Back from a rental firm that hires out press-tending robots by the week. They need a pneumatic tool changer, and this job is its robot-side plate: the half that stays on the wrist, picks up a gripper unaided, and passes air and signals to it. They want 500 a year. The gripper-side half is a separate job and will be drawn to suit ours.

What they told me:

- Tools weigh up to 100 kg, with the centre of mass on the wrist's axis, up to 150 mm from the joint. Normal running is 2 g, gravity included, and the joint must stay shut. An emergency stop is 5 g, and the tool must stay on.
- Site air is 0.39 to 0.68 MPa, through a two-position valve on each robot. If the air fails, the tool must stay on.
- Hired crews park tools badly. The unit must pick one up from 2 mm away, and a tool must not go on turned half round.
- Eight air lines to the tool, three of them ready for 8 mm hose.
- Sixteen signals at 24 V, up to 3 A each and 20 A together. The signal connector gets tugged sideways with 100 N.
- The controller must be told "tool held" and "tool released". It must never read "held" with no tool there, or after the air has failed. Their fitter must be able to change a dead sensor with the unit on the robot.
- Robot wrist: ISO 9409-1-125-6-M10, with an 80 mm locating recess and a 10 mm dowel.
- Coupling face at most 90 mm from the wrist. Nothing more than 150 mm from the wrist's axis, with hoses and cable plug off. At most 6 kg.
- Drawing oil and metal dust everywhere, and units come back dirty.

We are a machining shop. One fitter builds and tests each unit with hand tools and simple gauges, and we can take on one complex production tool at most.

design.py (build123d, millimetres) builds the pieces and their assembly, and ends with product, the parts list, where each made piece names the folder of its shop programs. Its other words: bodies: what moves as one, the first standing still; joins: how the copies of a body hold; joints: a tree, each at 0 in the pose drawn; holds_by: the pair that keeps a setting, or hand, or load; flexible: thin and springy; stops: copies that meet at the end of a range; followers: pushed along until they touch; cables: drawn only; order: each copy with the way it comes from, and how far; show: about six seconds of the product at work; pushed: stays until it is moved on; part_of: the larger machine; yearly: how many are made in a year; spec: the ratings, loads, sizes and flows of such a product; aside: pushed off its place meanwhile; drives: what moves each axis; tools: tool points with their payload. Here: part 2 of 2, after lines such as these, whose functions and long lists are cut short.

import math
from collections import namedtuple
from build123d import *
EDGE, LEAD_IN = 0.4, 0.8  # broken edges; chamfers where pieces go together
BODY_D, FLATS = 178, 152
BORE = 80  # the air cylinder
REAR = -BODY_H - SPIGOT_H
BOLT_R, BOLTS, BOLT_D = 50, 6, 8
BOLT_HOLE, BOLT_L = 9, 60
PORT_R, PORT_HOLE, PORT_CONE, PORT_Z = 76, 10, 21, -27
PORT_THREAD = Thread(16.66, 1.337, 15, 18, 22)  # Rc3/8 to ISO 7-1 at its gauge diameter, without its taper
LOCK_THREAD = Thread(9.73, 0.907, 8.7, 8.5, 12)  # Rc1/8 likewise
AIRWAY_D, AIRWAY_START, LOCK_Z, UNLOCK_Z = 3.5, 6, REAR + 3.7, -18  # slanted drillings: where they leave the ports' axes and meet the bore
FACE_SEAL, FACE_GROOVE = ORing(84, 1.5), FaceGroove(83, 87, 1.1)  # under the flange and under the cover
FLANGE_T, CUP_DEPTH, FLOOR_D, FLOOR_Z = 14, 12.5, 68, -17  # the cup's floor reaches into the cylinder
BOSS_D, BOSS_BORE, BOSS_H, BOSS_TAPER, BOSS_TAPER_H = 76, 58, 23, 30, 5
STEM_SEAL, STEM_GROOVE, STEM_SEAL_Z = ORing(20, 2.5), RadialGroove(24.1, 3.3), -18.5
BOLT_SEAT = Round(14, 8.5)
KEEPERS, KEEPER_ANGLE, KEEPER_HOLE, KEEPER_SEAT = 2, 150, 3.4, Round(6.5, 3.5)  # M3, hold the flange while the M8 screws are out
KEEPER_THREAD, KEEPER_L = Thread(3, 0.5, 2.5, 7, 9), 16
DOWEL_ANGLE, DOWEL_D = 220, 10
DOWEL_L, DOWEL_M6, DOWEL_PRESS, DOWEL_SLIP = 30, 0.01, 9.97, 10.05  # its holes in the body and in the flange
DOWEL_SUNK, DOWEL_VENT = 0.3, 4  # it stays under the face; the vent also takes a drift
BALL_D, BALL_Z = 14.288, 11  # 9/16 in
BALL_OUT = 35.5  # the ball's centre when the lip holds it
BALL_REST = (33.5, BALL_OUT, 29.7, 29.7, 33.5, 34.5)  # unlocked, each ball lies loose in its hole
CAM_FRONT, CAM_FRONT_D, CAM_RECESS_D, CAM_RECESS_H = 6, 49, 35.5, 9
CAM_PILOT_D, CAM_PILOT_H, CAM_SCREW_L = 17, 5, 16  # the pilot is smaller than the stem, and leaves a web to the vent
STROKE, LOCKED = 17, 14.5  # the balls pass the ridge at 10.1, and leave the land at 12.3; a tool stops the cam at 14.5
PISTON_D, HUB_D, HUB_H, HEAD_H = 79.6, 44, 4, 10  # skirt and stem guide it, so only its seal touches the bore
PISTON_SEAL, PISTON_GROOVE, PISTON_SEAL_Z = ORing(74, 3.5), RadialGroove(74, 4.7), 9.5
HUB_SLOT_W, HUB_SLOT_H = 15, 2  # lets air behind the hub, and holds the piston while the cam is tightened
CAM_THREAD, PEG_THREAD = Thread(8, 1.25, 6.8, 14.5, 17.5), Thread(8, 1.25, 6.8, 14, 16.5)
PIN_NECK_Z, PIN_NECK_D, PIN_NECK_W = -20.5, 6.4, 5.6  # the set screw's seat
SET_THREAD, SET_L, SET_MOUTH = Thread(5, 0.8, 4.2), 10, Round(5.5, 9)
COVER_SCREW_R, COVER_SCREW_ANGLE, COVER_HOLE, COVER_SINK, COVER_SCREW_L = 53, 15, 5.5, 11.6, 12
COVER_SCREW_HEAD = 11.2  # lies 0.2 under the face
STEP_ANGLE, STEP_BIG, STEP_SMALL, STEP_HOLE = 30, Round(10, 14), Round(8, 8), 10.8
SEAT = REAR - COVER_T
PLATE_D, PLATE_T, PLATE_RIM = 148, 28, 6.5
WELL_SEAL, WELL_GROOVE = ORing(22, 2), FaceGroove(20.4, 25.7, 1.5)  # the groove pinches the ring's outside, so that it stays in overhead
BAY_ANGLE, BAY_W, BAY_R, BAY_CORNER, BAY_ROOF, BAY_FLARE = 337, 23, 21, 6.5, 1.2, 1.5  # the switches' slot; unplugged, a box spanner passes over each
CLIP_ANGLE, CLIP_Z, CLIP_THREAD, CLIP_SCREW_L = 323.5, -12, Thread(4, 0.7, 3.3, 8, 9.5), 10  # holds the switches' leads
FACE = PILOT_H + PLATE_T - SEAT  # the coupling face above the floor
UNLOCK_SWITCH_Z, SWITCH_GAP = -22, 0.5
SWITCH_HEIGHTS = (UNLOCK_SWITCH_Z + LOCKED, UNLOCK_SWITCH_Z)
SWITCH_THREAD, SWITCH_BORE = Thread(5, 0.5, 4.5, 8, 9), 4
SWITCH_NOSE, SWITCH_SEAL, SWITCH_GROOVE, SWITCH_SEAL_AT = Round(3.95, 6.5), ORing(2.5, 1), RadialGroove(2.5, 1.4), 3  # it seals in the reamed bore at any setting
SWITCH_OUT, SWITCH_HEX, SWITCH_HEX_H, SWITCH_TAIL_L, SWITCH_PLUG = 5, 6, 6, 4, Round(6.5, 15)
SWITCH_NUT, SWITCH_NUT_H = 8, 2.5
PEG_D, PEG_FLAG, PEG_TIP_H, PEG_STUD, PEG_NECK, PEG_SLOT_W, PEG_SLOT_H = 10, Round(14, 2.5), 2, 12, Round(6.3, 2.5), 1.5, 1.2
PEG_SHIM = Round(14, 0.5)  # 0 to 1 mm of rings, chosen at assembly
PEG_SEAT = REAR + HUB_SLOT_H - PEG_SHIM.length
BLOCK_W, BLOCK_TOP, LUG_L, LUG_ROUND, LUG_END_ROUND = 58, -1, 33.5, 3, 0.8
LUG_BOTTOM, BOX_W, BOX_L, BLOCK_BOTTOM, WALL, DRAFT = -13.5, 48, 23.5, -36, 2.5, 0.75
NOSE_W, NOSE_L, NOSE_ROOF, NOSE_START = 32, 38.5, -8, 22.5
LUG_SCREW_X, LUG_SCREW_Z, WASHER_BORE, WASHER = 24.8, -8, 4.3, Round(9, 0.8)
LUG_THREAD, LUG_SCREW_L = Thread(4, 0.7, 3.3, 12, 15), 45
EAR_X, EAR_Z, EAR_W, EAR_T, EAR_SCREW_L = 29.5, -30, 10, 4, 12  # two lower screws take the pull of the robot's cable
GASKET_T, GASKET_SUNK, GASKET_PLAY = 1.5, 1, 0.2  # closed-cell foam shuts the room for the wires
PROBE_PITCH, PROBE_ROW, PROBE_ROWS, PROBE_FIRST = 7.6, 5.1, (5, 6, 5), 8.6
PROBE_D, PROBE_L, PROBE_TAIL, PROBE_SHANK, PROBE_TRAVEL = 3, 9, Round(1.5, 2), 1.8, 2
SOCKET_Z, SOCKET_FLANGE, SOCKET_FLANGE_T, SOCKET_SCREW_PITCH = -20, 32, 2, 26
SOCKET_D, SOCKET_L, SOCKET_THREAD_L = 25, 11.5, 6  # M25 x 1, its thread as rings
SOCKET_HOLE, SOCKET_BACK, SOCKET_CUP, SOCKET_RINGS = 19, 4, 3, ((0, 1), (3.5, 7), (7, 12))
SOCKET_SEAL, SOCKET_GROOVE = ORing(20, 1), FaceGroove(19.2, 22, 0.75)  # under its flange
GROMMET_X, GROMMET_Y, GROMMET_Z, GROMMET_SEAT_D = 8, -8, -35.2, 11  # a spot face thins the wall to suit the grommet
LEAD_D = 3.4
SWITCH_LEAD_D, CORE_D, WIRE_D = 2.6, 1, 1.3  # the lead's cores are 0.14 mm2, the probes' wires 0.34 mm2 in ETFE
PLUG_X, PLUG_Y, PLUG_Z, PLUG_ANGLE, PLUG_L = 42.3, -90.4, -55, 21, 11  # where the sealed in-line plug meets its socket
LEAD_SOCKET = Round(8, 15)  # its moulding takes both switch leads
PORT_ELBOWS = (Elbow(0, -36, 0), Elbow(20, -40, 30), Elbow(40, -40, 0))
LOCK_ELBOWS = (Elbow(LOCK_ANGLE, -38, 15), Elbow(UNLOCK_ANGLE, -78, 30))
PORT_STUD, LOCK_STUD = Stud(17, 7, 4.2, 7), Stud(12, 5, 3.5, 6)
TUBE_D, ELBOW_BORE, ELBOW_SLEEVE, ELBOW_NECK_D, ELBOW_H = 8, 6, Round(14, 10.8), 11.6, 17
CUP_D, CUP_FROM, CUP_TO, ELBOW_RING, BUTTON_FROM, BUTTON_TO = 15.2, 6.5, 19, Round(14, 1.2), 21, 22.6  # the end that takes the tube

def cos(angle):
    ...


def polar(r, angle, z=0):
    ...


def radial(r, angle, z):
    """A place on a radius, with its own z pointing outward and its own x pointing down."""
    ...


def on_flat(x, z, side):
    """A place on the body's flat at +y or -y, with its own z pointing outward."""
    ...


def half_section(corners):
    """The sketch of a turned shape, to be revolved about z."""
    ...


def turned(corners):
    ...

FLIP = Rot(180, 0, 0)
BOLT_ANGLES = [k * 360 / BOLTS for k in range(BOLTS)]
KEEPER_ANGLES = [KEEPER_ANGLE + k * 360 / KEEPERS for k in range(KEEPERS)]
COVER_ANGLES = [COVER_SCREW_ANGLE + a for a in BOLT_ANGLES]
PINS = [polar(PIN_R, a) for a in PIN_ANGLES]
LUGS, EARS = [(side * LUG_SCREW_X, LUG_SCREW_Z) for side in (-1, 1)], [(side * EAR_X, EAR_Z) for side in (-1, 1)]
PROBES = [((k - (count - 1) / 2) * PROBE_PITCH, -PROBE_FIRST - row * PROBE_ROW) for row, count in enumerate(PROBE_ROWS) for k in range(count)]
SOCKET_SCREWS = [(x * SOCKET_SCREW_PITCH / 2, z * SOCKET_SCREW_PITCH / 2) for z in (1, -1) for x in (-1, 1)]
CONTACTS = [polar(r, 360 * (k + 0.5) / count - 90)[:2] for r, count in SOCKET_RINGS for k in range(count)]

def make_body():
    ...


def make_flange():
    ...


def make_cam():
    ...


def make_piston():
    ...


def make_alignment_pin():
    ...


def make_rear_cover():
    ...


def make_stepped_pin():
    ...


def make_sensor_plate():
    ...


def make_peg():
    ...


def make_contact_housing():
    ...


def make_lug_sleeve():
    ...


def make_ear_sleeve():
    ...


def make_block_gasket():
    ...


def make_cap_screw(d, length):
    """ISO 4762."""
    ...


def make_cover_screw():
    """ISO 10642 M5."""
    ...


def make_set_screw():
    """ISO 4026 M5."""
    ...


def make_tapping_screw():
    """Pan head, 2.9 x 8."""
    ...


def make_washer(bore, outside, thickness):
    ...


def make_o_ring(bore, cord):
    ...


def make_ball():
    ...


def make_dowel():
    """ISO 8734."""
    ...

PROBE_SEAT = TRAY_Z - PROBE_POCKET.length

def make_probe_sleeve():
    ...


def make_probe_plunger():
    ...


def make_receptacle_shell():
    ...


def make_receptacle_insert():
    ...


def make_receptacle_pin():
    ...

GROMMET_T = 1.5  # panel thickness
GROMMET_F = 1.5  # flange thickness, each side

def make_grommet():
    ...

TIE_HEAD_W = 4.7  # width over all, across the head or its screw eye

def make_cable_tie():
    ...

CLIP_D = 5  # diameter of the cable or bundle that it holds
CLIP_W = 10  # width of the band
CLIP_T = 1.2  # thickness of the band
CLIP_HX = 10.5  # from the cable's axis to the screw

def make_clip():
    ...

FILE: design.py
def make_lead_plug():
    """Its threaded end and moulding, without key and contacts."""
    r, tail = SWITCH_PLUG.d / 2, SWITCH_THREAD.d / 2
    with BuildPart() as plug:
        revolve(half_section([(0, SWITCH_TAIL_L), (tail, SWITCH_TAIL_L, 0.3), (tail, 0), (r, 0, 0.3), (r, 4 - PLUG_L), (LEAD_D / 2 + 0.8, -PLUG_L), (0, -PLUG_L)]), Axis.Z)
    return plug.part


def make_lead_socket():
    """Its coupling nut and moulding, without key and contacts."""
    r, wide, length, bore, depth = SWITCH_PLUG.d / 2, LEAD_SOCKET.d / 2, LEAD_SOCKET.length, SWITCH_THREAD.d / 2, SWITCH_TAIL_L + 1
    with BuildPart() as socket:
        revolve(half_section([(bore, 0), (r, 0, 0.3), (r, depth + 1), (wide, depth + 1, 0.3), (wide, length - 3), (wide - 0.8, length), (0, length), (0, depth), (bore, depth)]), Axis.Z)
    return socket.part


SWITCH_FACE = PEG_FLAG.d / 2 + SWITCH_GAP - BAY_R  # a switch is measured outward from the end of its slot
SWITCH_SEAL_Z, SWITCH_PLUG_Z = SWITCH_FACE + SWITCH_SEAL_AT, SWITCH_OUT + SWITCH_HEX_H


def make_switch():
    r, nose, shoulder, end = SWITCH_THREAD.d / 2, SWITCH_NOSE.d / 2, SWITCH_FACE + SWITCH_NOSE.length, SWITCH_PLUG_Z + SWITCH_TAIL_L
    near, far = SWITCH_SEAL_Z - SWITCH_GROOVE.width / 2, SWITCH_SEAL_Z + SWITCH_GROOVE.width / 2
    with BuildPart() as switch:
        revolve(half_section([(0, SWITCH_FACE), (nose, SWITCH_FACE, EDGE / 2), (nose, near), (SWITCH_GROOVE.d / 2, near), (SWITCH_GROOVE.d / 2, far), (nose, far),
                              (nose, shoulder), (r, shoulder, 0.3), (r, end, 0.3), (0, end)]), Axis.Z)
        with BuildSketch(Plane.XY.offset(SWITCH_OUT)):
            RegularPolygon(SWITCH_HEX / 2, 6, major_radius=False, rotation=30)
        extrude(amount=SWITCH_HEX_H)
    return switch.part


def make_switch_nut():
    """ISO 4035 M5 x 0.5."""
    flat, corner = SWITCH_NUT / 2, SWITCH_NUT / 2 / cos(30) + 0.1
    with BuildPart() as nut:
        with BuildSketch():
            RegularPolygon(flat, 6, major_radius=False)
        extrude(amount=SWITCH_NUT_H)
        revolve(half_section([(0, 0), (flat, 0), (corner, EDGE), (corner, SWITCH_NUT_H - EDGE), (flat, SWITCH_NUT_H), (0, SWITCH_NUT_H)]), Axis.Z, mode=Mode.INTERSECT)
        Hole(SWITCH_THREAD.d / 2)
    return nut.part


def make_switch_plug():
    """Its coupling nut and boot, without key and contacts."""
    r, length, bore, depth = SWITCH_PLUG.d / 2, SWITCH_PLUG.length, SWITCH_THREAD.d / 2, SWITCH_TAIL_L + 1
    with BuildPart() as plug:
        revolve(half_section([(bore, 0), (r, 0, 0.3), (r, depth + 1), (r - EDGE, depth + 1), (r - EDGE, length - 4), (SWITCH_LEAD_D / 2 + 0.6, length), (0, length), (0, depth), (bore, depth)]), Axis.Z)
    return plug.part


ELBOW_SWIVEL = [(0, 6), (4, 6), (4.8, 4), (4, 4), (4, 0)]  # the barb that the body turns on
RING_R, RING_BARB_R, RING_FOOT = 5.7, 6.3, CUP_TO - 5
RING_SEAT = [(RING_R, RING_FOOT), (RING_BARB_R, RING_FOOT + 2), (RING_R, RING_FOOT + 2), (RING_R, CUP_TO)]
ELBOW_TUBE_AXIS = Pos(0, 0, ELBOW_H) * Rot(0, 90, 0)


def make_elbow_stud(thread, stud):
    flats, height, free, engaged = stud
    corner, tip = flats / 2 / cos(30), -height - free - engaged
    with BuildPart() as part:
        with BuildSketch():
            RegularPolygon(flats / 2, 6, major_radius=False, rotation=30)
        extrude(amount=-height)
        revolve(half_section([(0, 0), (flats / 2, 0), (corner + 0.1, -0.7), (corner + 0.1, 0.7 - height), (flats / 2, -height), (0, -height)]), Axis.Z, mode=Mode.INTERSECT)
        revolve(half_section([*ELBOW_SWIVEL, (thread.d / 2, 0), (thread.d / 2, tip, LEAD_IN), (0, tip)]), Axis.Z)
        Hole(ELBOW_BORE / 2)
    return part.part


def make_elbow_body():
    sleeve, neck, tube, air = ELBOW_SLEEVE.d / 2, ELBOW_NECK_D / 2, TUBE_D / 2 + 0.1, ELBOW_BORE / 2 - 0.2
    cup = turned([(0, 0), (neck, 0), (neck, CUP_FROM - 1), (CUP_D / 2, CUP_FROM + 0.5), (CUP_D / 2, CUP_TO, EDGE), (0, CUP_TO)])
    tube_seat = turned([(0, 0), (air, 0), (air, 4), (tube, 4), (tube, RING_FOOT - 2), (RING_R, RING_FOOT - 2), *RING_SEAT, (0, CUP_TO)])
    with BuildPart() as body:
        revolve(half_section([(0, 0), (sleeve, 0), (sleeve, ELBOW_SLEEVE.length, 0.6), (neck, ELBOW_SLEEVE.length), (neck, ELBOW_H), (0, ELBOW_H)]), Axis.Z)
        with Locations((0, 0, ELBOW_H)):
            Sphere(neck)
        with Locations(ELBOW_TUBE_AXIS):
            add(cup)
            add(tube_seat, mode=Mode.SUBTRACT)
        revolve(half_section([*ELBOW_SWIVEL, (0, 0)]), Axis.Z, mode=Mode.SUBTRACT)
        Hole(ELBOW_BORE / 2, ELBOW_H + 1)
    return body.part


def make_elbow_ring():
    r, top = TUBE_D / 2 + 1, CUP_TO + ELBOW_RING.length
    with BuildPart() as ring:
        revolve(half_section([(r, RING_FOOT), *RING_SEAT, (ELBOW_RING.d / 2, CUP_TO), (ELBOW_RING.d / 2, top, 0.3), (r, top)]), Axis.Z)
    return ring.part


def make_elbow_button():
    r, rim = TUBE_D / 2, ELBOW_RING.d / 2
    with BuildPart() as button:
        revolve(half_section([(r + 0.1, RING_FOOT - 1), (r + 1, RING_FOOT - 1), (r + 1.4, RING_FOOT), (r + 1, RING_FOOT), (r + 1, BUTTON_FROM),
                              (rim, BUTTON_FROM), (rim, BUTTON_TO, EDGE), (r + 0.1, BUTTON_TO, EDGE)]), Axis.Z)
    return button.part


# ---------------------------------------------------------------- where the pieces stand

TOP = Pos(0, 0, FACE)
BLOCK = TOP * Pos(0, -FLATS / 2, 0)
PLATE = TOP * Pos(0, 0, SEAT)
SOCKET = BLOCK * Pos(0, -NOSE_L, SOCKET_Z) * Rot(90, 0, 0)
PLUG = TOP * Pos(PLUG_X, PLUG_Y, PLUG_Z) * Rot(0, 0, PLUG_ANGLE)
GROMMET = BLOCK * Pos(GROMMET_X, GROMMET_Y, GROMMET_Z)
TIE = GROMMET * Pos(0, 0, GROMMET_T + GROMMET_F + TIE_HEAD_W / 2)
CLIP = PLATE * radial(PLATE_D / 2, CLIP_ANGLE, CLIP_Z)
CLIP_SCREW = CLIP * Pos(CLIP_HX, 0, 2 * CLIP_T + 0.2)
SWITCHES = [PLATE * radial(BAY_R, BAY_ANGLE, z) for z in SWITCH_HEIGHTS]
LUG_SCREWS = [BLOCK * Pos(x, -LUG_L, z) * Rot(90, 0, 0) for x, z in LUGS]
EAR_SCREWS = [BLOCK * Pos(x, -EAR_T, z) * Rot(90, 0, 0) for x, z in EARS]


def stud_places(elbows, stud):
    return [TOP * radial(BODY_D / 2 + stud.free + stud.height, elbow.port, PORT_Z) * Rot(0, 0, elbow.turn) for elbow in elbows]


def elbow_places(elbows, stud):
    return [place * Rot(0, 0, elbow.swivel - elbow.turn) for place, elbow in zip(stud_places(elbows, stud), elbows)]


if __name__ == "__main__":
    ball, pin, bolt, keeper, set_screw = make_ball(), make_alignment_pin(), make_cap_screw(BOLT_D, BOLT_L), make_cap_screw(KEEPER_THREAD.d, KEEPER_L), make_set_screw()
    face_seal, cover_screw = make_o_ring(*FACE_SEAL), make_cover_screw()
    switch, switch_seal, switch_nut, switch_plug = make_switch(), make_o_ring(*SWITCH_SEAL), make_switch_nut(), make_switch_plug()
    sleeve, plunger, contact, tapping_screw = make_probe_sleeve(), make_probe_plunger(), make_receptacle_pin(), make_tapping_screw()
    lug_screw, washer = make_cap_screw(LUG_THREAD.d, LUG_SCREW_L), make_washer(WASHER_BORE, *WASHER)
    ear_screw, lug_sleeve, ear_sleeve = make_cap_screw(LUG_THREAD.d, EAR_SCREW_L), make_lug_sleeve(), make_ear_sleeve()
    port_stud, lock_stud = make_elbow_stud(PORT_THREAD, PORT_STUD), make_elbow_stud(LOCK_THREAD, LOCK_STUD)
    elbow, ring, button = make_elbow_body(), make_elbow_ring(), make_elbow_button()
    port_elbows, lock_elbows = elbow_places(PORT_ELBOWS, PORT_STUD), elbow_places(LOCK_ELBOWS, LOCK_STUD)
    assembly = Compound(children=[
        TOP * make_body(),  # Body-1
        TOP * make_flange(),  # Flange-1
        TOP * Pos(0, 0, CAM_FRONT) * make_cam(),  # Cam-1
        TOP * Pos(0, 0, REAR) * make_piston(),  # Piston-1
        TOP * Pos(0, 0, PEG_SEAT) * make_peg(),  # Peg-1
        TOP * Pos(0, 0, PEG_SEAT) * make_washer(PEG_THREAD.d, *PEG_SHIM),  # Peg shim-1
        TOP * Pos(0, 0, CAM_FRONT - CAM_RECESS_H) * make_cap_screw(CAM_THREAD.d, CAM_SCREW_L),  # Cam screw-1
        *[TOP * Pos(polar(r, a, BALL_Z)) * ball for r, a in zip(BALL_REST, BOLT_ANGLES)],  # Ball
        *[TOP * Pos(at) * pin for at in PINS],  # Alignment pin
        *[TOP * on_flat(x, PIN_NECK_Z, math.copysign(1, y)) * Pos(0, 0, abs(y) + PIN_NECK_D / 2 + SET_L - FLATS / 2) * set_screw for x, y, _ in PINS],  # Set screw
        TOP * Pos(polar(BOLT_R, DOWEL_ANGLE, -DOWEL_L - DOWEL_SUNK)) * make_dowel(),  # Dowel-1
        *[TOP * Pos(polar(BOLT_R, a, -BOLT_SEAT.length)) * bolt for a in BOLT_ANGLES],  # Mounting screw
        *[TOP * Pos(polar(BOLT_R, a, -KEEPER_SEAT.length)) * keeper for a in KEEPER_ANGLES],  # Flange screw
        *[TOP * Pos(0, 0, z) * face_seal for z in (-FLANGE_T - FACE_GROOVE.depth / 2, REAR + FACE_GROOVE.depth / 2)],  # Face seal
        TOP * Pos(0, 0, STEM_SEAL_Z) * make_o_ring(*STEM_SEAL),  # Stem seal-1
        TOP * Pos(0, 0, REAR + PISTON_SEAL_Z) * make_o_ring(*PISTON_SEAL),  # Piston seal-1
        PLATE * make_rear_cover(),  # Rear cover-1
        *[PLATE * Pos(polar(COVER_SCREW_R, a, (COVER_SINK - COVER_SCREW_HEAD) / 2)) * FLIP * cover_screw for a in COVER_ANGLES],  # Cover screw
        PLATE * Pos(polar(BOLT_R, STEP_ANGLE)) * make_stepped_pin(),  # Stepped pin-1
        PLATE * make_sensor_plate(),  # Sensor plate-1
        PLATE * Pos(0, 0, -WELL_GROOVE.depth / 2) * make_o_ring(*WELL_SEAL),  # Well seal-1
        *[place * switch for place in SWITCHES],  # Proximity switch
        *[place * Pos(0, 0, SWITCH_SEAL_Z) * switch_seal for place in SWITCHES],  # Switch seal
        *[place * switch_nut for place in SWITCHES],  # Switch nut
        *[place * Pos(0, 0, SWITCH_PLUG_Z) * switch_plug for place in SWITCHES],  # Switch plug
        CLIP * make_clip(),  # Lead clip-1
        CLIP_SCREW * washer,  # Clip washer-1
        CLIP_SCREW * Pos(0, 0, WASHER.length) * make_cap_screw(CLIP_THREAD.d, CLIP_SCREW_L),  # Clip screw-1
        BLOCK * make_contact_housing(),  # Contact housing-1
        TOP * on_flat(0, 0, -1) * Pos(0, 0, -GASKET_SUNK) * make_block_gasket(),  # Block gasket-1
        *[place * lug_sleeve for place in LUG_SCREWS],  # Lug sleeve
        *[place * ear_sleeve for place in EAR_SCREWS],  # Ear sleeve
        *[place * washer for place in LUG_SCREWS + EAR_SCREWS],  # Block washer
        *[place * Pos(0, 0, WASHER.length) * lug_screw for place in LUG_SCREWS],  # Block screw
        *[place * Pos(0, 0, WASHER.length) * ear_screw for place in EAR_SCREWS],  # Ear screw
        *[BLOCK * Pos(x, y, PROBE_SEAT) * sleeve for x, y in PROBES],  # Probe sleeve
        *[BLOCK * Pos(x, y, PROBE_SEAT) * plunger for x, y in PROBES],  # Probe plunger
        SOCKET * make_receptacle_shell(),  # Receptacle shell-1
        SOCKET * Pos(0, 0, SOCKET_GROOVE.depth / 2) * make_o_ring(*SOCKET_SEAL),  # Receptacle seal-1
        SOCKET * make_receptacle_insert(),  # Receptacle insert-1
        *[SOCKET * Pos(at) * contact for at in CONTACTS],  # Receptacle pin
        *[SOCKET * Pos(x, y, SOCKET_FLANGE_T) * tapping_screw for x, y in SOCKET_SCREWS],  # Receptacle screw
        GROMMET * FLIP * make_grommet(),  # Grommet-1
        TIE * Rot(90, 0, 0) * make_cable_tie(),  # Cable tie-1
        PLUG * Rot(0, 90, 0) * make_lead_plug(),  # Lead plug-1
        PLUG * Rot(0, 90, 0) * make_lead_socket(),  # Lead socket-1
        *[place * port_stud for place in stud_places(PORT_ELBOWS, PORT_STUD)],  # Port elbow stud
        *[place * elbow for place in port_elbows],  # Port elbow body
        *[place * ELBOW_TUBE_AXIS * ring for place in port_elbows],  # Port elbow ring
        *[place * ELBOW_TUBE_AXIS * button for place in port_elbows],  # Port elbow button
        *[place * lock_stud for place in stud_places(LOCK_ELBOWS, LOCK_STUD)],  # Lock elbow stud
        *[place * elbow for place in lock_elbows],  # Lock elbow body
        *[place * ELBOW_TUBE_AXIS * ring for place in lock_elbows],  # Lock elbow ring
        *[place * ELBOW_TUBE_AXIS * button for place in lock_elbows],  # Lock elbow button
    ])


# ---------------------------------------------------------------- the product

ABOVE, BELOW, IN_FRONT, BEHIND = [0, 0, 1], [0, 0, -1], [0, -1, 0], [0, 1, 0]


def copies(name, count):
    return [f"{name}-{k + 1}" for k in range(count)]


def point(place, x=0.0, y=0.0, z=0.0):
    return [round(v, 3) for v in (place * Pos(x, y, z)).position]


def way(place, x=0.0, y=0.0, z=0.0):
    return [round(v, 4) for v in (place * Pos(x, y, z)).position - place.position]


def thread(size, start, end, male):
    return {"male": male, "d": size.d, "pitch": size.pitch, "from": [0, 0, start], "to": [0, 0, end]}


def elbow_pieces(name, size, port, stud, grams):
    unit = f"push-in elbow {size}, 8 mm tube, swivelling, 10 bar"
    return {f"{name} stud": {"bought": unit, "material": "brass", "finish": "nickel", "grams": grams, "threads": [thread(port, -stud.height, -stud.height - stud.free - stud.engaged, True)]},
            f"{name} body": {"bought": unit, "material": "PBT", "finish": "#d6d2c4 plastic", "grams": 4.5},
            f"{name} ring": {"bought": unit, "material": "stainless steel", "finish": "stainless steel", "grams": 1.5},
            f"{name} button": {"bought": unit, "material": "POM", "finish": "#d6d2c4 plastic", "grams": 0.5}}


def elbow_steps(name, elbows):
    """Each is screwed in by its hexagon, with sealant on the taper thread."""
    return [{"put": [f"{name} {part}-{k + 1}" for part in ("stud", "body", "ring", "button")], "from": list(polar(1, elbow.port)), "travel": 20} for k, elbow in enumerate(elbows)]


def dressed(name, piece, extras, tip, travel):
    """The step that builds a group: a threaded piece, and what goes onto it from the side of its tip."""
    return {"group": name, "steps": [{"put": [piece]}, *[{"put": [extra], "from": tip, "travel": travel} for extra in extras]]}


# Wires: the four lowest contacts serve the switches; the higher a contact, the further back its probe's row.
# Each probe's wire has a loop of slack, so that both its ends are soldered outside the housing.
FROM_TOP = sorted(CONTACTS, key=lambda at: -at[1])
PROBE_CONTACTS = [contact for row, count in enumerate(PROBE_ROWS) for contact in sorted(FROM_TOP[sum(PROBE_ROWS[:row]):][:count])]
SWITCH_CONTACTS, WIRE_BEND = FROM_TOP[len(PROBES):], 4.2
CUP_END, TAIL_END = -SOCKET_BACK - SOCKET_CUP, PROBE_SEAT - PROBE_L - PROBE_TAIL.length


def cable(d, finish, *through):
    return {"d": d, "finish": finish, "through": [["frame", at, list(heading)] for at, heading in through]}


def probe_wire(probe, contact):
    """From the probe's tail in a hanging loop to the back of the room, then under the tails into the nose, and on to its solder cup."""
    (x, y), (cup_x, cup_z) = probe, contact
    tail, riser = Vector(x, y), Vector(x - math.copysign(2 * WIRE_BEND, x), y / 3)
    across, run = (riser - tail).normalized(), TAIL_END - 2
    low = [(point(BLOCK, at.X, at.Y, run - 2 * WIRE_BEND), across) for at in (tail + across * WIRE_BEND, riser - across * WIRE_BEND)]
    return cable(WIRE_D, "red plastic", (point(BLOCK, x, y, TAIL_END), BELOW), (point(BLOCK, x, y, run - WIRE_BEND), BELOW), *low,
                 (point(BLOCK, riser.X, riser.Y, run - WIRE_BEND), ABOVE), (point(BLOCK, riser.X, riser.Y - WIRE_BEND, run), IN_FRONT),
                 (point(BLOCK, (2 * cup_x + riser.X) / 3, WALL - BOX_L, min(run, (run + SOCKET_Z + cup_z) / 2)), Vector(cup_x - riser.X, -BOX_L, min(0, SOCKET_Z + cup_z - run) * 2).normalized()),
                 (point(SOCKET, *contact, CUP_END), IN_FRONT))


def switch_wire(contact):
    """A core of the lead, from the end of its sheath to a solder cup."""
    over = point(TIE, (contact[0] - GROMMET_X) / 5, -WIRE_BEND, TIE_HEAD_W / 2 + WIRE_BEND - 0.5)
    return cable(CORE_D, "blue plastic", (point(TIE, z=TIE_HEAD_W / 2), ABOVE), (over, IN_FRONT), (point(SOCKET, *contact, CUP_END), IN_FRONT))


def switch_lead(place, side):
    """From the switch's plug along the slot, round its mouth, through the clip, and to the in-line plug."""
    apart, out = side * SWITCH_LEAD_D / 2, way(place, z=1)
    return cable(SWITCH_LEAD_D, "black rubber", (point(place, z=SWITCH_PLUG_Z + SWITCH_PLUG.length), out),
                 (point(PLATE, *polar(PLATE_D / 2 - 9, BAY_ANGLE, CLIP_Z + apart)), out),
                 *[(point(CLIP, -apart, end * CLIP_W / 2, CLIP_D / 2 + CLIP_T), way(CLIP, y=-1)) for end in (1, -1)],
                 (point(PLATE, *polar(PLATE_D / 2 + 19, CLIP_ANGLE - 12, CLIP_Z + apart)), polar(1, CLIP_ANGLE - 32)),
                 (point(PLUG, LEAD_SOCKET.length, apart), way(PLUG, -1)))


LOOP_AT, LOOP_R, LOOP_RISE = (26.5, -113.5), 11.5, 1.5  # the slack of the block's lead
BLOCK_LEAD = cable(LEAD_D, "black rubber", (point(PLUG, -PLUG_L), way(PLUG, -1)),
                   *[(point(TOP * Pos(*LOOP_AT, PLUG_Z + k * LOOP_RISE - 2) * Pos(polar(LOOP_R, a))), polar(1, a + 90)) for k, a in enumerate((180, 270, 360, 435))],
                   (point(GROMMET, z=-GROMMET_F), ABOVE), (point(TIE, z=TIE_HEAD_W / 2), ABOVE))

PROBE = "spring contact probe in a barbed sleeve, serrated tip 4.3, travel 2 mm, 1.5 N, 5 A"
RECEPTACLE = "round flanged receptacle M25 x 1, 20 pins, solder cups, 200 V, 5 A"
LEAD_PLUG = "sealed in-line connector M5, 4 poles, plug and socket moulded to their leads, keyed, with coupling nut, IP67, 30 V, 1 A"
BALL_IN = CAM_FRONT_D / 2 + math.sqrt((BALL_D / 2)**2 - (BALL_Z - CAM_FRONT)**2)  # the ball's centre against the front edge of the drawn-back cam
AIR, MOST_AIR = 0.49, 0.68  # MPa
STOP_LOAD, TOOL_CENTRE = 4900, 150  # 100 kg in a 5 g stop, in N, and how far its centre of mass lies from the face
PISTON_AREA = math.pi / 4 * BORE**2
PROBE_NAMES = [f"probe {k + 1}" for k in range(len(PROBES))]
BALL_NAMES = [f"ball {k + 1}" for k in range(BOLTS)]
BALLS_IN = {name: min(BALL_REST) - r for name, r in zip(BALL_NAMES, BALL_REST)}  # pushed back by the tool's ring

product = {
    "name": "Robot tool changer master plate, 100 kg",
    "yearly": 500,
    "part_of": "industrial robot",
    "pieces": {
        "Body": {"folder": "body", "material": "aluminium 6061-T6", "finish": "#ee8a0c anodised aluminium"},
        "Flange": {"folder": "flange", "material": "stainless steel 420", "finish": "stainless steel"},
        "Cam": {"folder": "cam", "material": "bearing steel 100Cr6", "finish": "ground steel"},
        "Piston": {"folder": "piston", "material": "aluminium 7075-T6", "finish": "grey anodised aluminium", "threads": [thread(PEG_THREAD, HUB_SLOT_H, HUB_SLOT_H + PEG_THREAD.tapped, False)]},
        "Peg": {"folder": "peg", "material": "free-cutting steel 11SMnPb30", "finish": "zinc steel", "threads": [thread(PEG_THREAD, PEG_NECK.length, PEG_STUD, True)]},
        "Alignment pin": {"folder": "alignment_pin", "material": "stainless steel 420", "finish": "stainless steel"},
        "Stepped pin": {"folder": "stepped_pin", "material": "stainless steel 420", "finish": "stainless steel"},
        "Rear cover": {"folder": "rear_cover", "material": "aluminium 6061-T6", "finish": "#c9ccd0 anodised aluminium"},
        "Sensor plate": {"folder": "sensor_plate", "material": "aluminium 6061-T6", "finish": "black anodised aluminium"},
        "Contact housing": {"folder": "contact_housing", "material": "PBT-GF30 V0", "finish": "#2c2c31 plastic"},
        "Lug sleeve": {"folder": "lug_sleeve", "material": "stainless steel 304", "finish": "stainless steel"},
        "Ear sleeve": {"folder": "ear_sleeve", "material": "stainless steel 304", "finish": "stainless steel"},
        "Block gasket": {"folder": "block_gasket", "material": "foam", "finish": "black foam"},
        "Ball": {"bought": f"BALL {BALL_D}", "material": "bearing steel 100Cr6"},  # 62 HRC, grade G20 to ISO 3290, all from one lot
        "Peg shim": {"bought": "shim ring 8 x 14 x 0.5, steel, DIN 988", "material": "steel strip, cold rolled", "finish": "steel", "grams": 0.4},
        "Dowel": {"bought": "hardened dowel pin 10 m6 x 30, steel, ISO 8734", "material": "hardened steel, 60 HRC", "finish": "ground steel", "grams": 18.5},
        "Mounting screw": {"bought": f"ISO4762 M8x{BOLT_L}", "finish": "blackened steel"},
        "Cam screw": {"bought": f"ISO4762 M8x{CAM_SCREW_L}", "finish": "blackened steel"},
        "Flange screw": {"bought": f"ISO4762 M3x{KEEPER_L}", "finish": "blackened steel"},
        "Set screw": {"bought": f"ISO4026 M5x{SET_L}", "finish": "blackened steel"},
        "Cover screw": {"bought": f"ISO10642 M5x{COVER_SCREW_L}", "finish": "blackened steel"},
        "Block screw": {"bought": f"ISO4762 M4x{LUG_SCREW_L}", "finish": "blackened steel"},
        "Ear screw": {"bought": f"ISO4762 M4x{EAR_SCREW_L}", "finish": "blackened steel"},
        "Block washer": {"bought": "ISO7089 M4", "finish": "blackened steel"},
        "Clip screw": {"bought": f"ISO4762 M4x{CLIP_SCREW_L}", "finish": "blackened steel"},
        "Clip washer": {"bought": "ISO7089 M4", "finish": "blackened steel"},
        "Lead clip": {"bought": "nylon P-clip 5 mm, 10 wide, M4, black", "material": "pa6", "finish": "black plastic", "grams": 0.6},
        "Cable tie": {"bought": "cable tie 2.5 x 100, nylon, 80 N", "material": "pa66", "finish": "natural white nylon", "grams": 0.3, "flexible": True},
        "Receptacle screw": {"bought": "TAPPING 2.9x8", "finish": "blackened steel"},
        **{name: {"bought": "ORING {}x{}".format(*size), "material": "rubber NBR"} for name, size in
           (("Face seal", FACE_SEAL), ("Stem seal", STEM_SEAL), ("Piston seal", PISTON_SEAL), ("Well seal", WELL_SEAL),
            ("Switch seal", SWITCH_SEAL), ("Receptacle seal", SOCKET_SEAL))},
        "Proximity switch": {"bought": "inductive proximity switch M5 x 0.5, pressure-proof, 4 mm nose for an O-ring, flush, 24 V PNP, 1 mm, 3-pin M5 connector",
                             "material": "stainless steel", "finish": "stainless steel", "grams": 4,
                             "threads": [thread(SWITCH_THREAD, SWITCH_OUT, SWITCH_FACE + SWITCH_NOSE.length, True), thread(SWITCH_THREAD, SWITCH_PLUG_Z, SWITCH_PLUG_Z + SWITCH_TAIL_L, True)]},
        "Switch nut": {"bought": "ISO4035 M5x0.5", "finish": "stainless steel"},
        "Switch plug": {"bought": "moulded cable connector M5, 3 poles, keyed, with coupling nut, 60 V, 1 A", "material": "TPU", "finish": "black plastic", "grams": 1,
                        "threads": [thread(SWITCH_THREAD, 0, SWITCH_TAIL_L + 1, False)]},
        "Probe sleeve": {"bought": PROBE, "material": "brass", "finish": "gold", "grams": 0.35},
        "Probe plunger": {"bought": PROBE, "material": "beryllium copper", "finish": "nickel", "grams": 0.35},
        "Receptacle shell": {"bought": RECEPTACLE, "material": "aluminium", "finish": "black paint", "grams": 10},
        "Receptacle insert": {"bought": RECEPTACLE, "material": "PBT", "finish": "black plastic", "grams": 2},
        "Receptacle pin": {"bought": RECEPTACLE, "material": "brass", "finish": "gold", "grams": 0.28},
        "Grommet": {"bought": "rubber grommet for a 5 mm hole, 5 x 3, 1.5 mm panel", "material": "rubber", "finish": "black rubber", "grams": 0.19},
        "Lead plug": {"bought": LEAD_PLUG, "material": "TPU", "finish": "black plastic", "grams": 1.2, "threads": [thread(SWITCH_THREAD, 0, SWITCH_TAIL_L, True)]},
        "Lead socket": {"bought": LEAD_PLUG, "material": "TPU", "finish": "black plastic", "grams": 1.5, "threads": [thread(SWITCH_THREAD, 0, SWITCH_TAIL_L + 1, False)]},
        **elbow_pieces("Port elbow", "R3/8", PORT_THREAD, PORT_STUD, 28),
        **elbow_pieces("Lock elbow", "R1/8", LOCK_THREAD, LOCK_STUD, 9),
    },
    "bodies": {
        "frame": ["Body-1"],
        "piston": ["Piston-1", "Piston seal-1", "Cam-1", "Cam screw-1", "Peg-1", "Peg shim-1"],
        **{name: [copy] for name, copy in zip(BALL_NAMES, copies("Ball", BOLTS))},
        **{name: [copy] for name, copy in zip(PROBE_NAMES, copies("Probe plunger", len(PROBES)))},
    },
    # Cam screw, peg and all other screws into metal go in with removable threadlocker, which is no join here
    "joins": [["Dowel-1", "Body-1", "press"], ["Stepped pin-1", "Sensor plate-1", "press"],
              *[[copy, "Contact housing-1", "press"] for copy in copies("Probe sleeve", len(PROBES))]],
    "joints": [
        {"name": "lock", "type": "slide", "on": "frame", "moves": "piston", "at": point(TOP, z=STEM_SEAL_Z), "axis": ABOVE, "range": [0, STROKE]},
        *[{"name": name, "type": "slide", "on": "frame", "moves": name, "at": point(TOP, *polar(r, a, BALL_Z)), "axis": list(polar(1, a)), "range": [round(BALL_IN - r, 2), round(BALL_OUT - r, 2)]}
          for name, r, a in zip(BALL_NAMES, BALL_REST, BOLT_ANGLES)],
        *[{"name": name, "type": "slide", "on": "frame", "moves": name, "at": point(BLOCK, *at, PROBE_SEAT), "axis": BELOW, "range": [0, PROBE_TRAVEL],
           "holds_by": [f"Probe plunger-{k + 1}", f"Probe sleeve-{k + 1}"]} for k, (name, at) in enumerate(zip(PROBE_NAMES, PROBES))],
    ],
    "stops": [{"joint": "lock", "at": 0, "between": ["Piston-1", "Rear cover-1"]}, {"joint": "lock", "at": STROKE, "between": ["Piston-1", "Flange-1"]}],
    "followers": [{"joint": name, "between": [copy, "Cam-1"], "pushed": True} for name, copy in zip(BALL_NAMES, copies("Ball", BOLTS))],

    # The 12 deg wedge multiplies the piston's 2.46 kN by 4.7: 11.6 kN of pull on a tool's 45 deg ring, 7.7 kN after friction (6.1 kN at 0.39 MPa).
    # Rated tool: 100 kg, 150 mm from the face. The faces stay shut to 585 N m (465 N m at 0.39 MPa), against 295 N m at 2 g. A 5 g stop
    # gives 735 N m: the balls carry 8.8 kN and push the piston back with 1.87 kN before friction, under the 1.96 kN of 0.39 MPa.
    # Largest gap for locking: 2 mm. The 25 deg taper draws 100 kg up across it with 1.2 kN on the piston, and across 3 mm with 1.9 kN.
    # If the air fails, the tool sags 0.5 mm and the balls lie on the land. Under a hanging tool the cam can only go back by lifting it over the ridge,
    # and on the reverse taper the tool's weight pushes it forward again with 170 N.
    # With the tool pressed against the joint, shaking could carry the cam back: the spring against that is still to be drawn.
    # A ball presses on the wedge with 4.4 GPa (4.9 at 0.68 MPa); ISO 14728-2 allows 5.3 for a ball on a hard shaft.
    # The ratings are those of locking; the stem takes 6% off them in unlocking
    "drives": [{"joint": "lock", "by": ["Body-1", "Piston-1"], "rated": round(AIR * PISTON_AREA), "peak": round(MOST_AIR * PISTON_AREA), "speed": 50}],
    "tools": [{"on": "Flange-1", "at": point(TOP), "payload_kg": 100}],
    # Air, 0.39 to 0.68 MPa from the robot's two-position valve: Lock elbow-1 to the rear of the piston, Lock elbow-2 to its front.
    # Tool signals, 24 V, 5 A a contact and 30 A in all, from the robot's cable: 16 receptacle pins, one wire to each probe.
    # Switches, 24 V 0.1 A from the controller: four receptacle pins (24 V, 0 V, locked, unlocked), the black lead, the in-line plug, a lead and plug to each switch.
    # In the box: a pressure switch on a tee for the hose of Lock elbow-1 and a time relay, both in series with "locked", and the gauge for setting a switch.
    # The valve, the fuses and the stop circuit are the robot's, which switches the probes off before it unlocks; there is no board.
    "cables": [*[probe_wire(probe, contact) for probe, contact in zip(PROBES, PROBE_CONTACTS)], *[switch_wire(contact) for contact in SWITCH_CONTACTS],
               BLOCK_LEAD, *[switch_lead(place, side) for place, side in zip(SWITCHES, (1, -1))]],
    "order": [
        {"put": ["Body-1"]},
        {"put": ["Dowel-1"], "from": ABOVE, "travel": 35},
        {"put": ["Face seal-1"], "from": ABOVE, "travel": 40},
        {"group": "flange", "steps": [{"put": ["Flange-1"]}, {"put": ["Stem seal-1"], "from": BELOW, "travel": 15}]},
        {"put": ["@flange"], "from": ABOVE, "travel": 50},
        {"put": copies("Flange screw", 2), "from": ABOVE, "travel": 25},
        {"put": copies("Alignment pin", 2), "from": ABOVE, "travel": 55},
        *[{"put": [copy], "from": [0, side, 0], "travel": 25} for copy, side in zip(copies("Set screw", 2), (1, -1))],
        {"group": "piston", "steps": [{"put": ["Piston-1"]}, {"put": ["Piston seal-1"], "from": BELOW, "travel": 15},
                                      {"put": ["Peg shim-1"], "from": BELOW, "travel": 15}, {"put": ["Peg-1"], "from": BELOW, "travel": 20}]},
        {"put": ["@piston"], "from": BELOW, "travel": 50},
        # Balls, cam and cup get extreme-pressure grease with MoS2, again at each service; the O-rings get pneumatic grease.
        *[{"put": [copy], "path": [list(polar(-r, a)), [0, 0, BOSS_H]]} for copy, r, a in zip(copies("Ball", BOLTS), BALL_REST, BOLT_ANGLES)],
        {"put": ["Cam-1"], "from": ABOVE, "travel": 35, "aside": {copy: list(polar(BALL_OUT - r, a)) for copy, r, a in zip(copies("Ball", BOLTS), BALL_REST, BOLT_ANGLES) if r < BALL_OUT}},
        {"put": ["Cam screw-1"], "from": ABOVE, "travel": 50},
        {"put": ["Face seal-2"], "from": BELOW, "travel": 30},
        {"put": ["Rear cover-1"], "from": BELOW, "travel": 35},
        {"put": copies("Cover screw", BOLTS), "from": BELOW, "travel": 20},
        *[dressed(f"switch {k}", f"Proximity switch-{k}", [f"Switch nut-{k}", f"Switch seal-{k}"], list(polar(-1, BAY_ANGLE)), 20) for k in (1, 2)],
        dressed("clip screw", "Clip screw-1", ["Clip washer-1"], way(CLIP, z=-1), 15),
        {"group": "sensor plate", "steps": [
            {"put": ["Sensor plate-1"]},
            {"put": ["Stepped pin-1"], "from": ABOVE, "travel": 20},
            *[{"put": [f"@switch {k}"], "from": list(polar(1, BAY_ANGLE)), "travel": 75} for k in (1, 2)],
            {"put": copies("Switch plug", 2), "from": list(polar(1, BAY_ANGLE)), "travel": 50},
            {"put": ["Lead clip-1"], "from": way(CLIP, z=1), "travel": 15},
            {"put": ["@clip screw"], "from": way(CLIP, z=1), "travel": 20},
            {"put": ["Well seal-1"], "from": ABOVE, "travel": 20}]},
        # On a robot the sensor plate goes on first, with six M10 screws of the robot's; the M8 screws then hold the rest to it.
        # The master is offered up with its cam forward, so that the peg enters together with the stepped pin and the cover.
        {"put": ["@sensor plate"], "from": BELOW, "travel": 35},
        {"put": copies("Mounting screw", BOLTS), "from": ABOVE, "travel": 90},
        # The wires, and the lead drawn out through the nose, are soldered to the loose receptacle on the bench. Once it is screwed on,
        # each wire is led up through its hole in the deck and soldered to its probe, which pushes it back as it is pressed in.
        {"group": "receptacle", "steps": [{"put": ["Receptacle shell-1", "Receptacle insert-1", *copies("Receptacle pin", len(CONTACTS))]},
                                          {"put": ["Receptacle seal-1"], "from": BEHIND, "travel": 15}]},
        {"group": "contact block", "steps": [
            {"put": ["Contact housing-1"]},
            {"put": ["Grommet-1"], "from": BELOW, "travel": 10},
            {"put": ["@receptacle"], "from": IN_FRONT, "travel": 15},
            {"put": copies("Receptacle screw", 4), "from": IN_FRONT, "travel": 20},
            {"put": ["Cable tie-1"], "from": BEHIND, "travel": 20},
            *[{"put": [f"Probe sleeve-{k + 1}", f"Probe plunger-{k + 1}"], "from": ABOVE, "travel": 20} for k in range(len(PROBES))]]},
        {"put": ["Block gasket-1"], "from": IN_FRONT, "travel": 10},
        {"put": ["@contact block"], "from": IN_FRONT, "travel": 20},
        *[dressed(f"block screw {k}", f"Block screw-{k}", [f"Block washer-{k}", f"Lug sleeve-{k}"], BEHIND, 50) for k in (1, 2)],
        *[dressed(f"ear screw {k}", f"Ear screw-{k}", [f"Block washer-{k + 2}", f"Ear sleeve-{k}"], BEHIND, 15) for k in (1, 2)],
        *[{"put": [f"@{name} screw {k}"], "from": IN_FRONT, "travel": 55} for name in ("block", "ear") for k in (1, 2)],
        *elbow_steps("Port elbow", PORT_ELBOWS),
        *elbow_steps("Lock elbow", LOCK_ELBOWS),
        # Plug and socket come moulded to their leads, and are only screwed together here
        {"put": ["Lead plug-1", "Lead socket-1"], "from": IN_FRONT, "travel": 40},
    ],
    "show": [
        {"move": {**BALLS_IN, **dict.fromkeys(PROBE_NAMES, PROBE_TRAVEL)}, "seconds": 1},
        {"move": {"lock": LOCKED}, "seconds": 2},
        {"move": {"lock": 0}, "seconds": 2},
        {"move": {**BALLS_IN, **dict.fromkeys(PROBE_NAMES, 0)}, "seconds": 1},
    ],
    "spec": {
        "grams": 3900 + 250 + 1200, "volts": 24,
        "mates": [["Sensor plate-1", "PCD 125"], ["Body-1", "PCD 100"]],
        "loads": [{"on": "Flange-1", "newtons": STOP_LOAD, "way": ABOVE, "at": point(TOP, z=BALL_Z)},
                  {"on": "Flange-1", "newtons": STOP_LOAD, "way": BEHIND, "at": point(TOP, z=TOOL_CENTRE)},
                  {"on": "Receptacle shell-1", "newtons": 100, "way": ABOVE, "at": point(SOCKET, z=SOCKET_L)},  # a tug on the robot's cable
                  {"in": "Body-1", "bar": 10 * MOST_AIR}],
        "flows": [
            *[{"of": "air", "bar": 10 * MOST_AIR, "in": point(place * ELBOW_TUBE_AXIS, z=CUP_TO), "out": point(TOP, *polar(PORT_R, elbow.port, -PORT_HOLE)), "bore": 5}
              for place, elbow in zip(elbow_places(PORT_ELBOWS, PORT_STUD), PORT_ELBOWS)],
            *[{"of": "air", "bar": 10 * MOST_AIR, "in": point(place * ELBOW_TUBE_AXIS, z=CUP_TO), "out": point(TOP, *polar(BORE / 2 - 8, elbow.port, z)), "bore": 3}
              for place, elbow, z in zip(elbow_places(LOCK_ELBOWS, LOCK_STUD), LOCK_ELBOWS, (REAR + HUB_H / 2, UNLOCK_Z))]],
    },
}
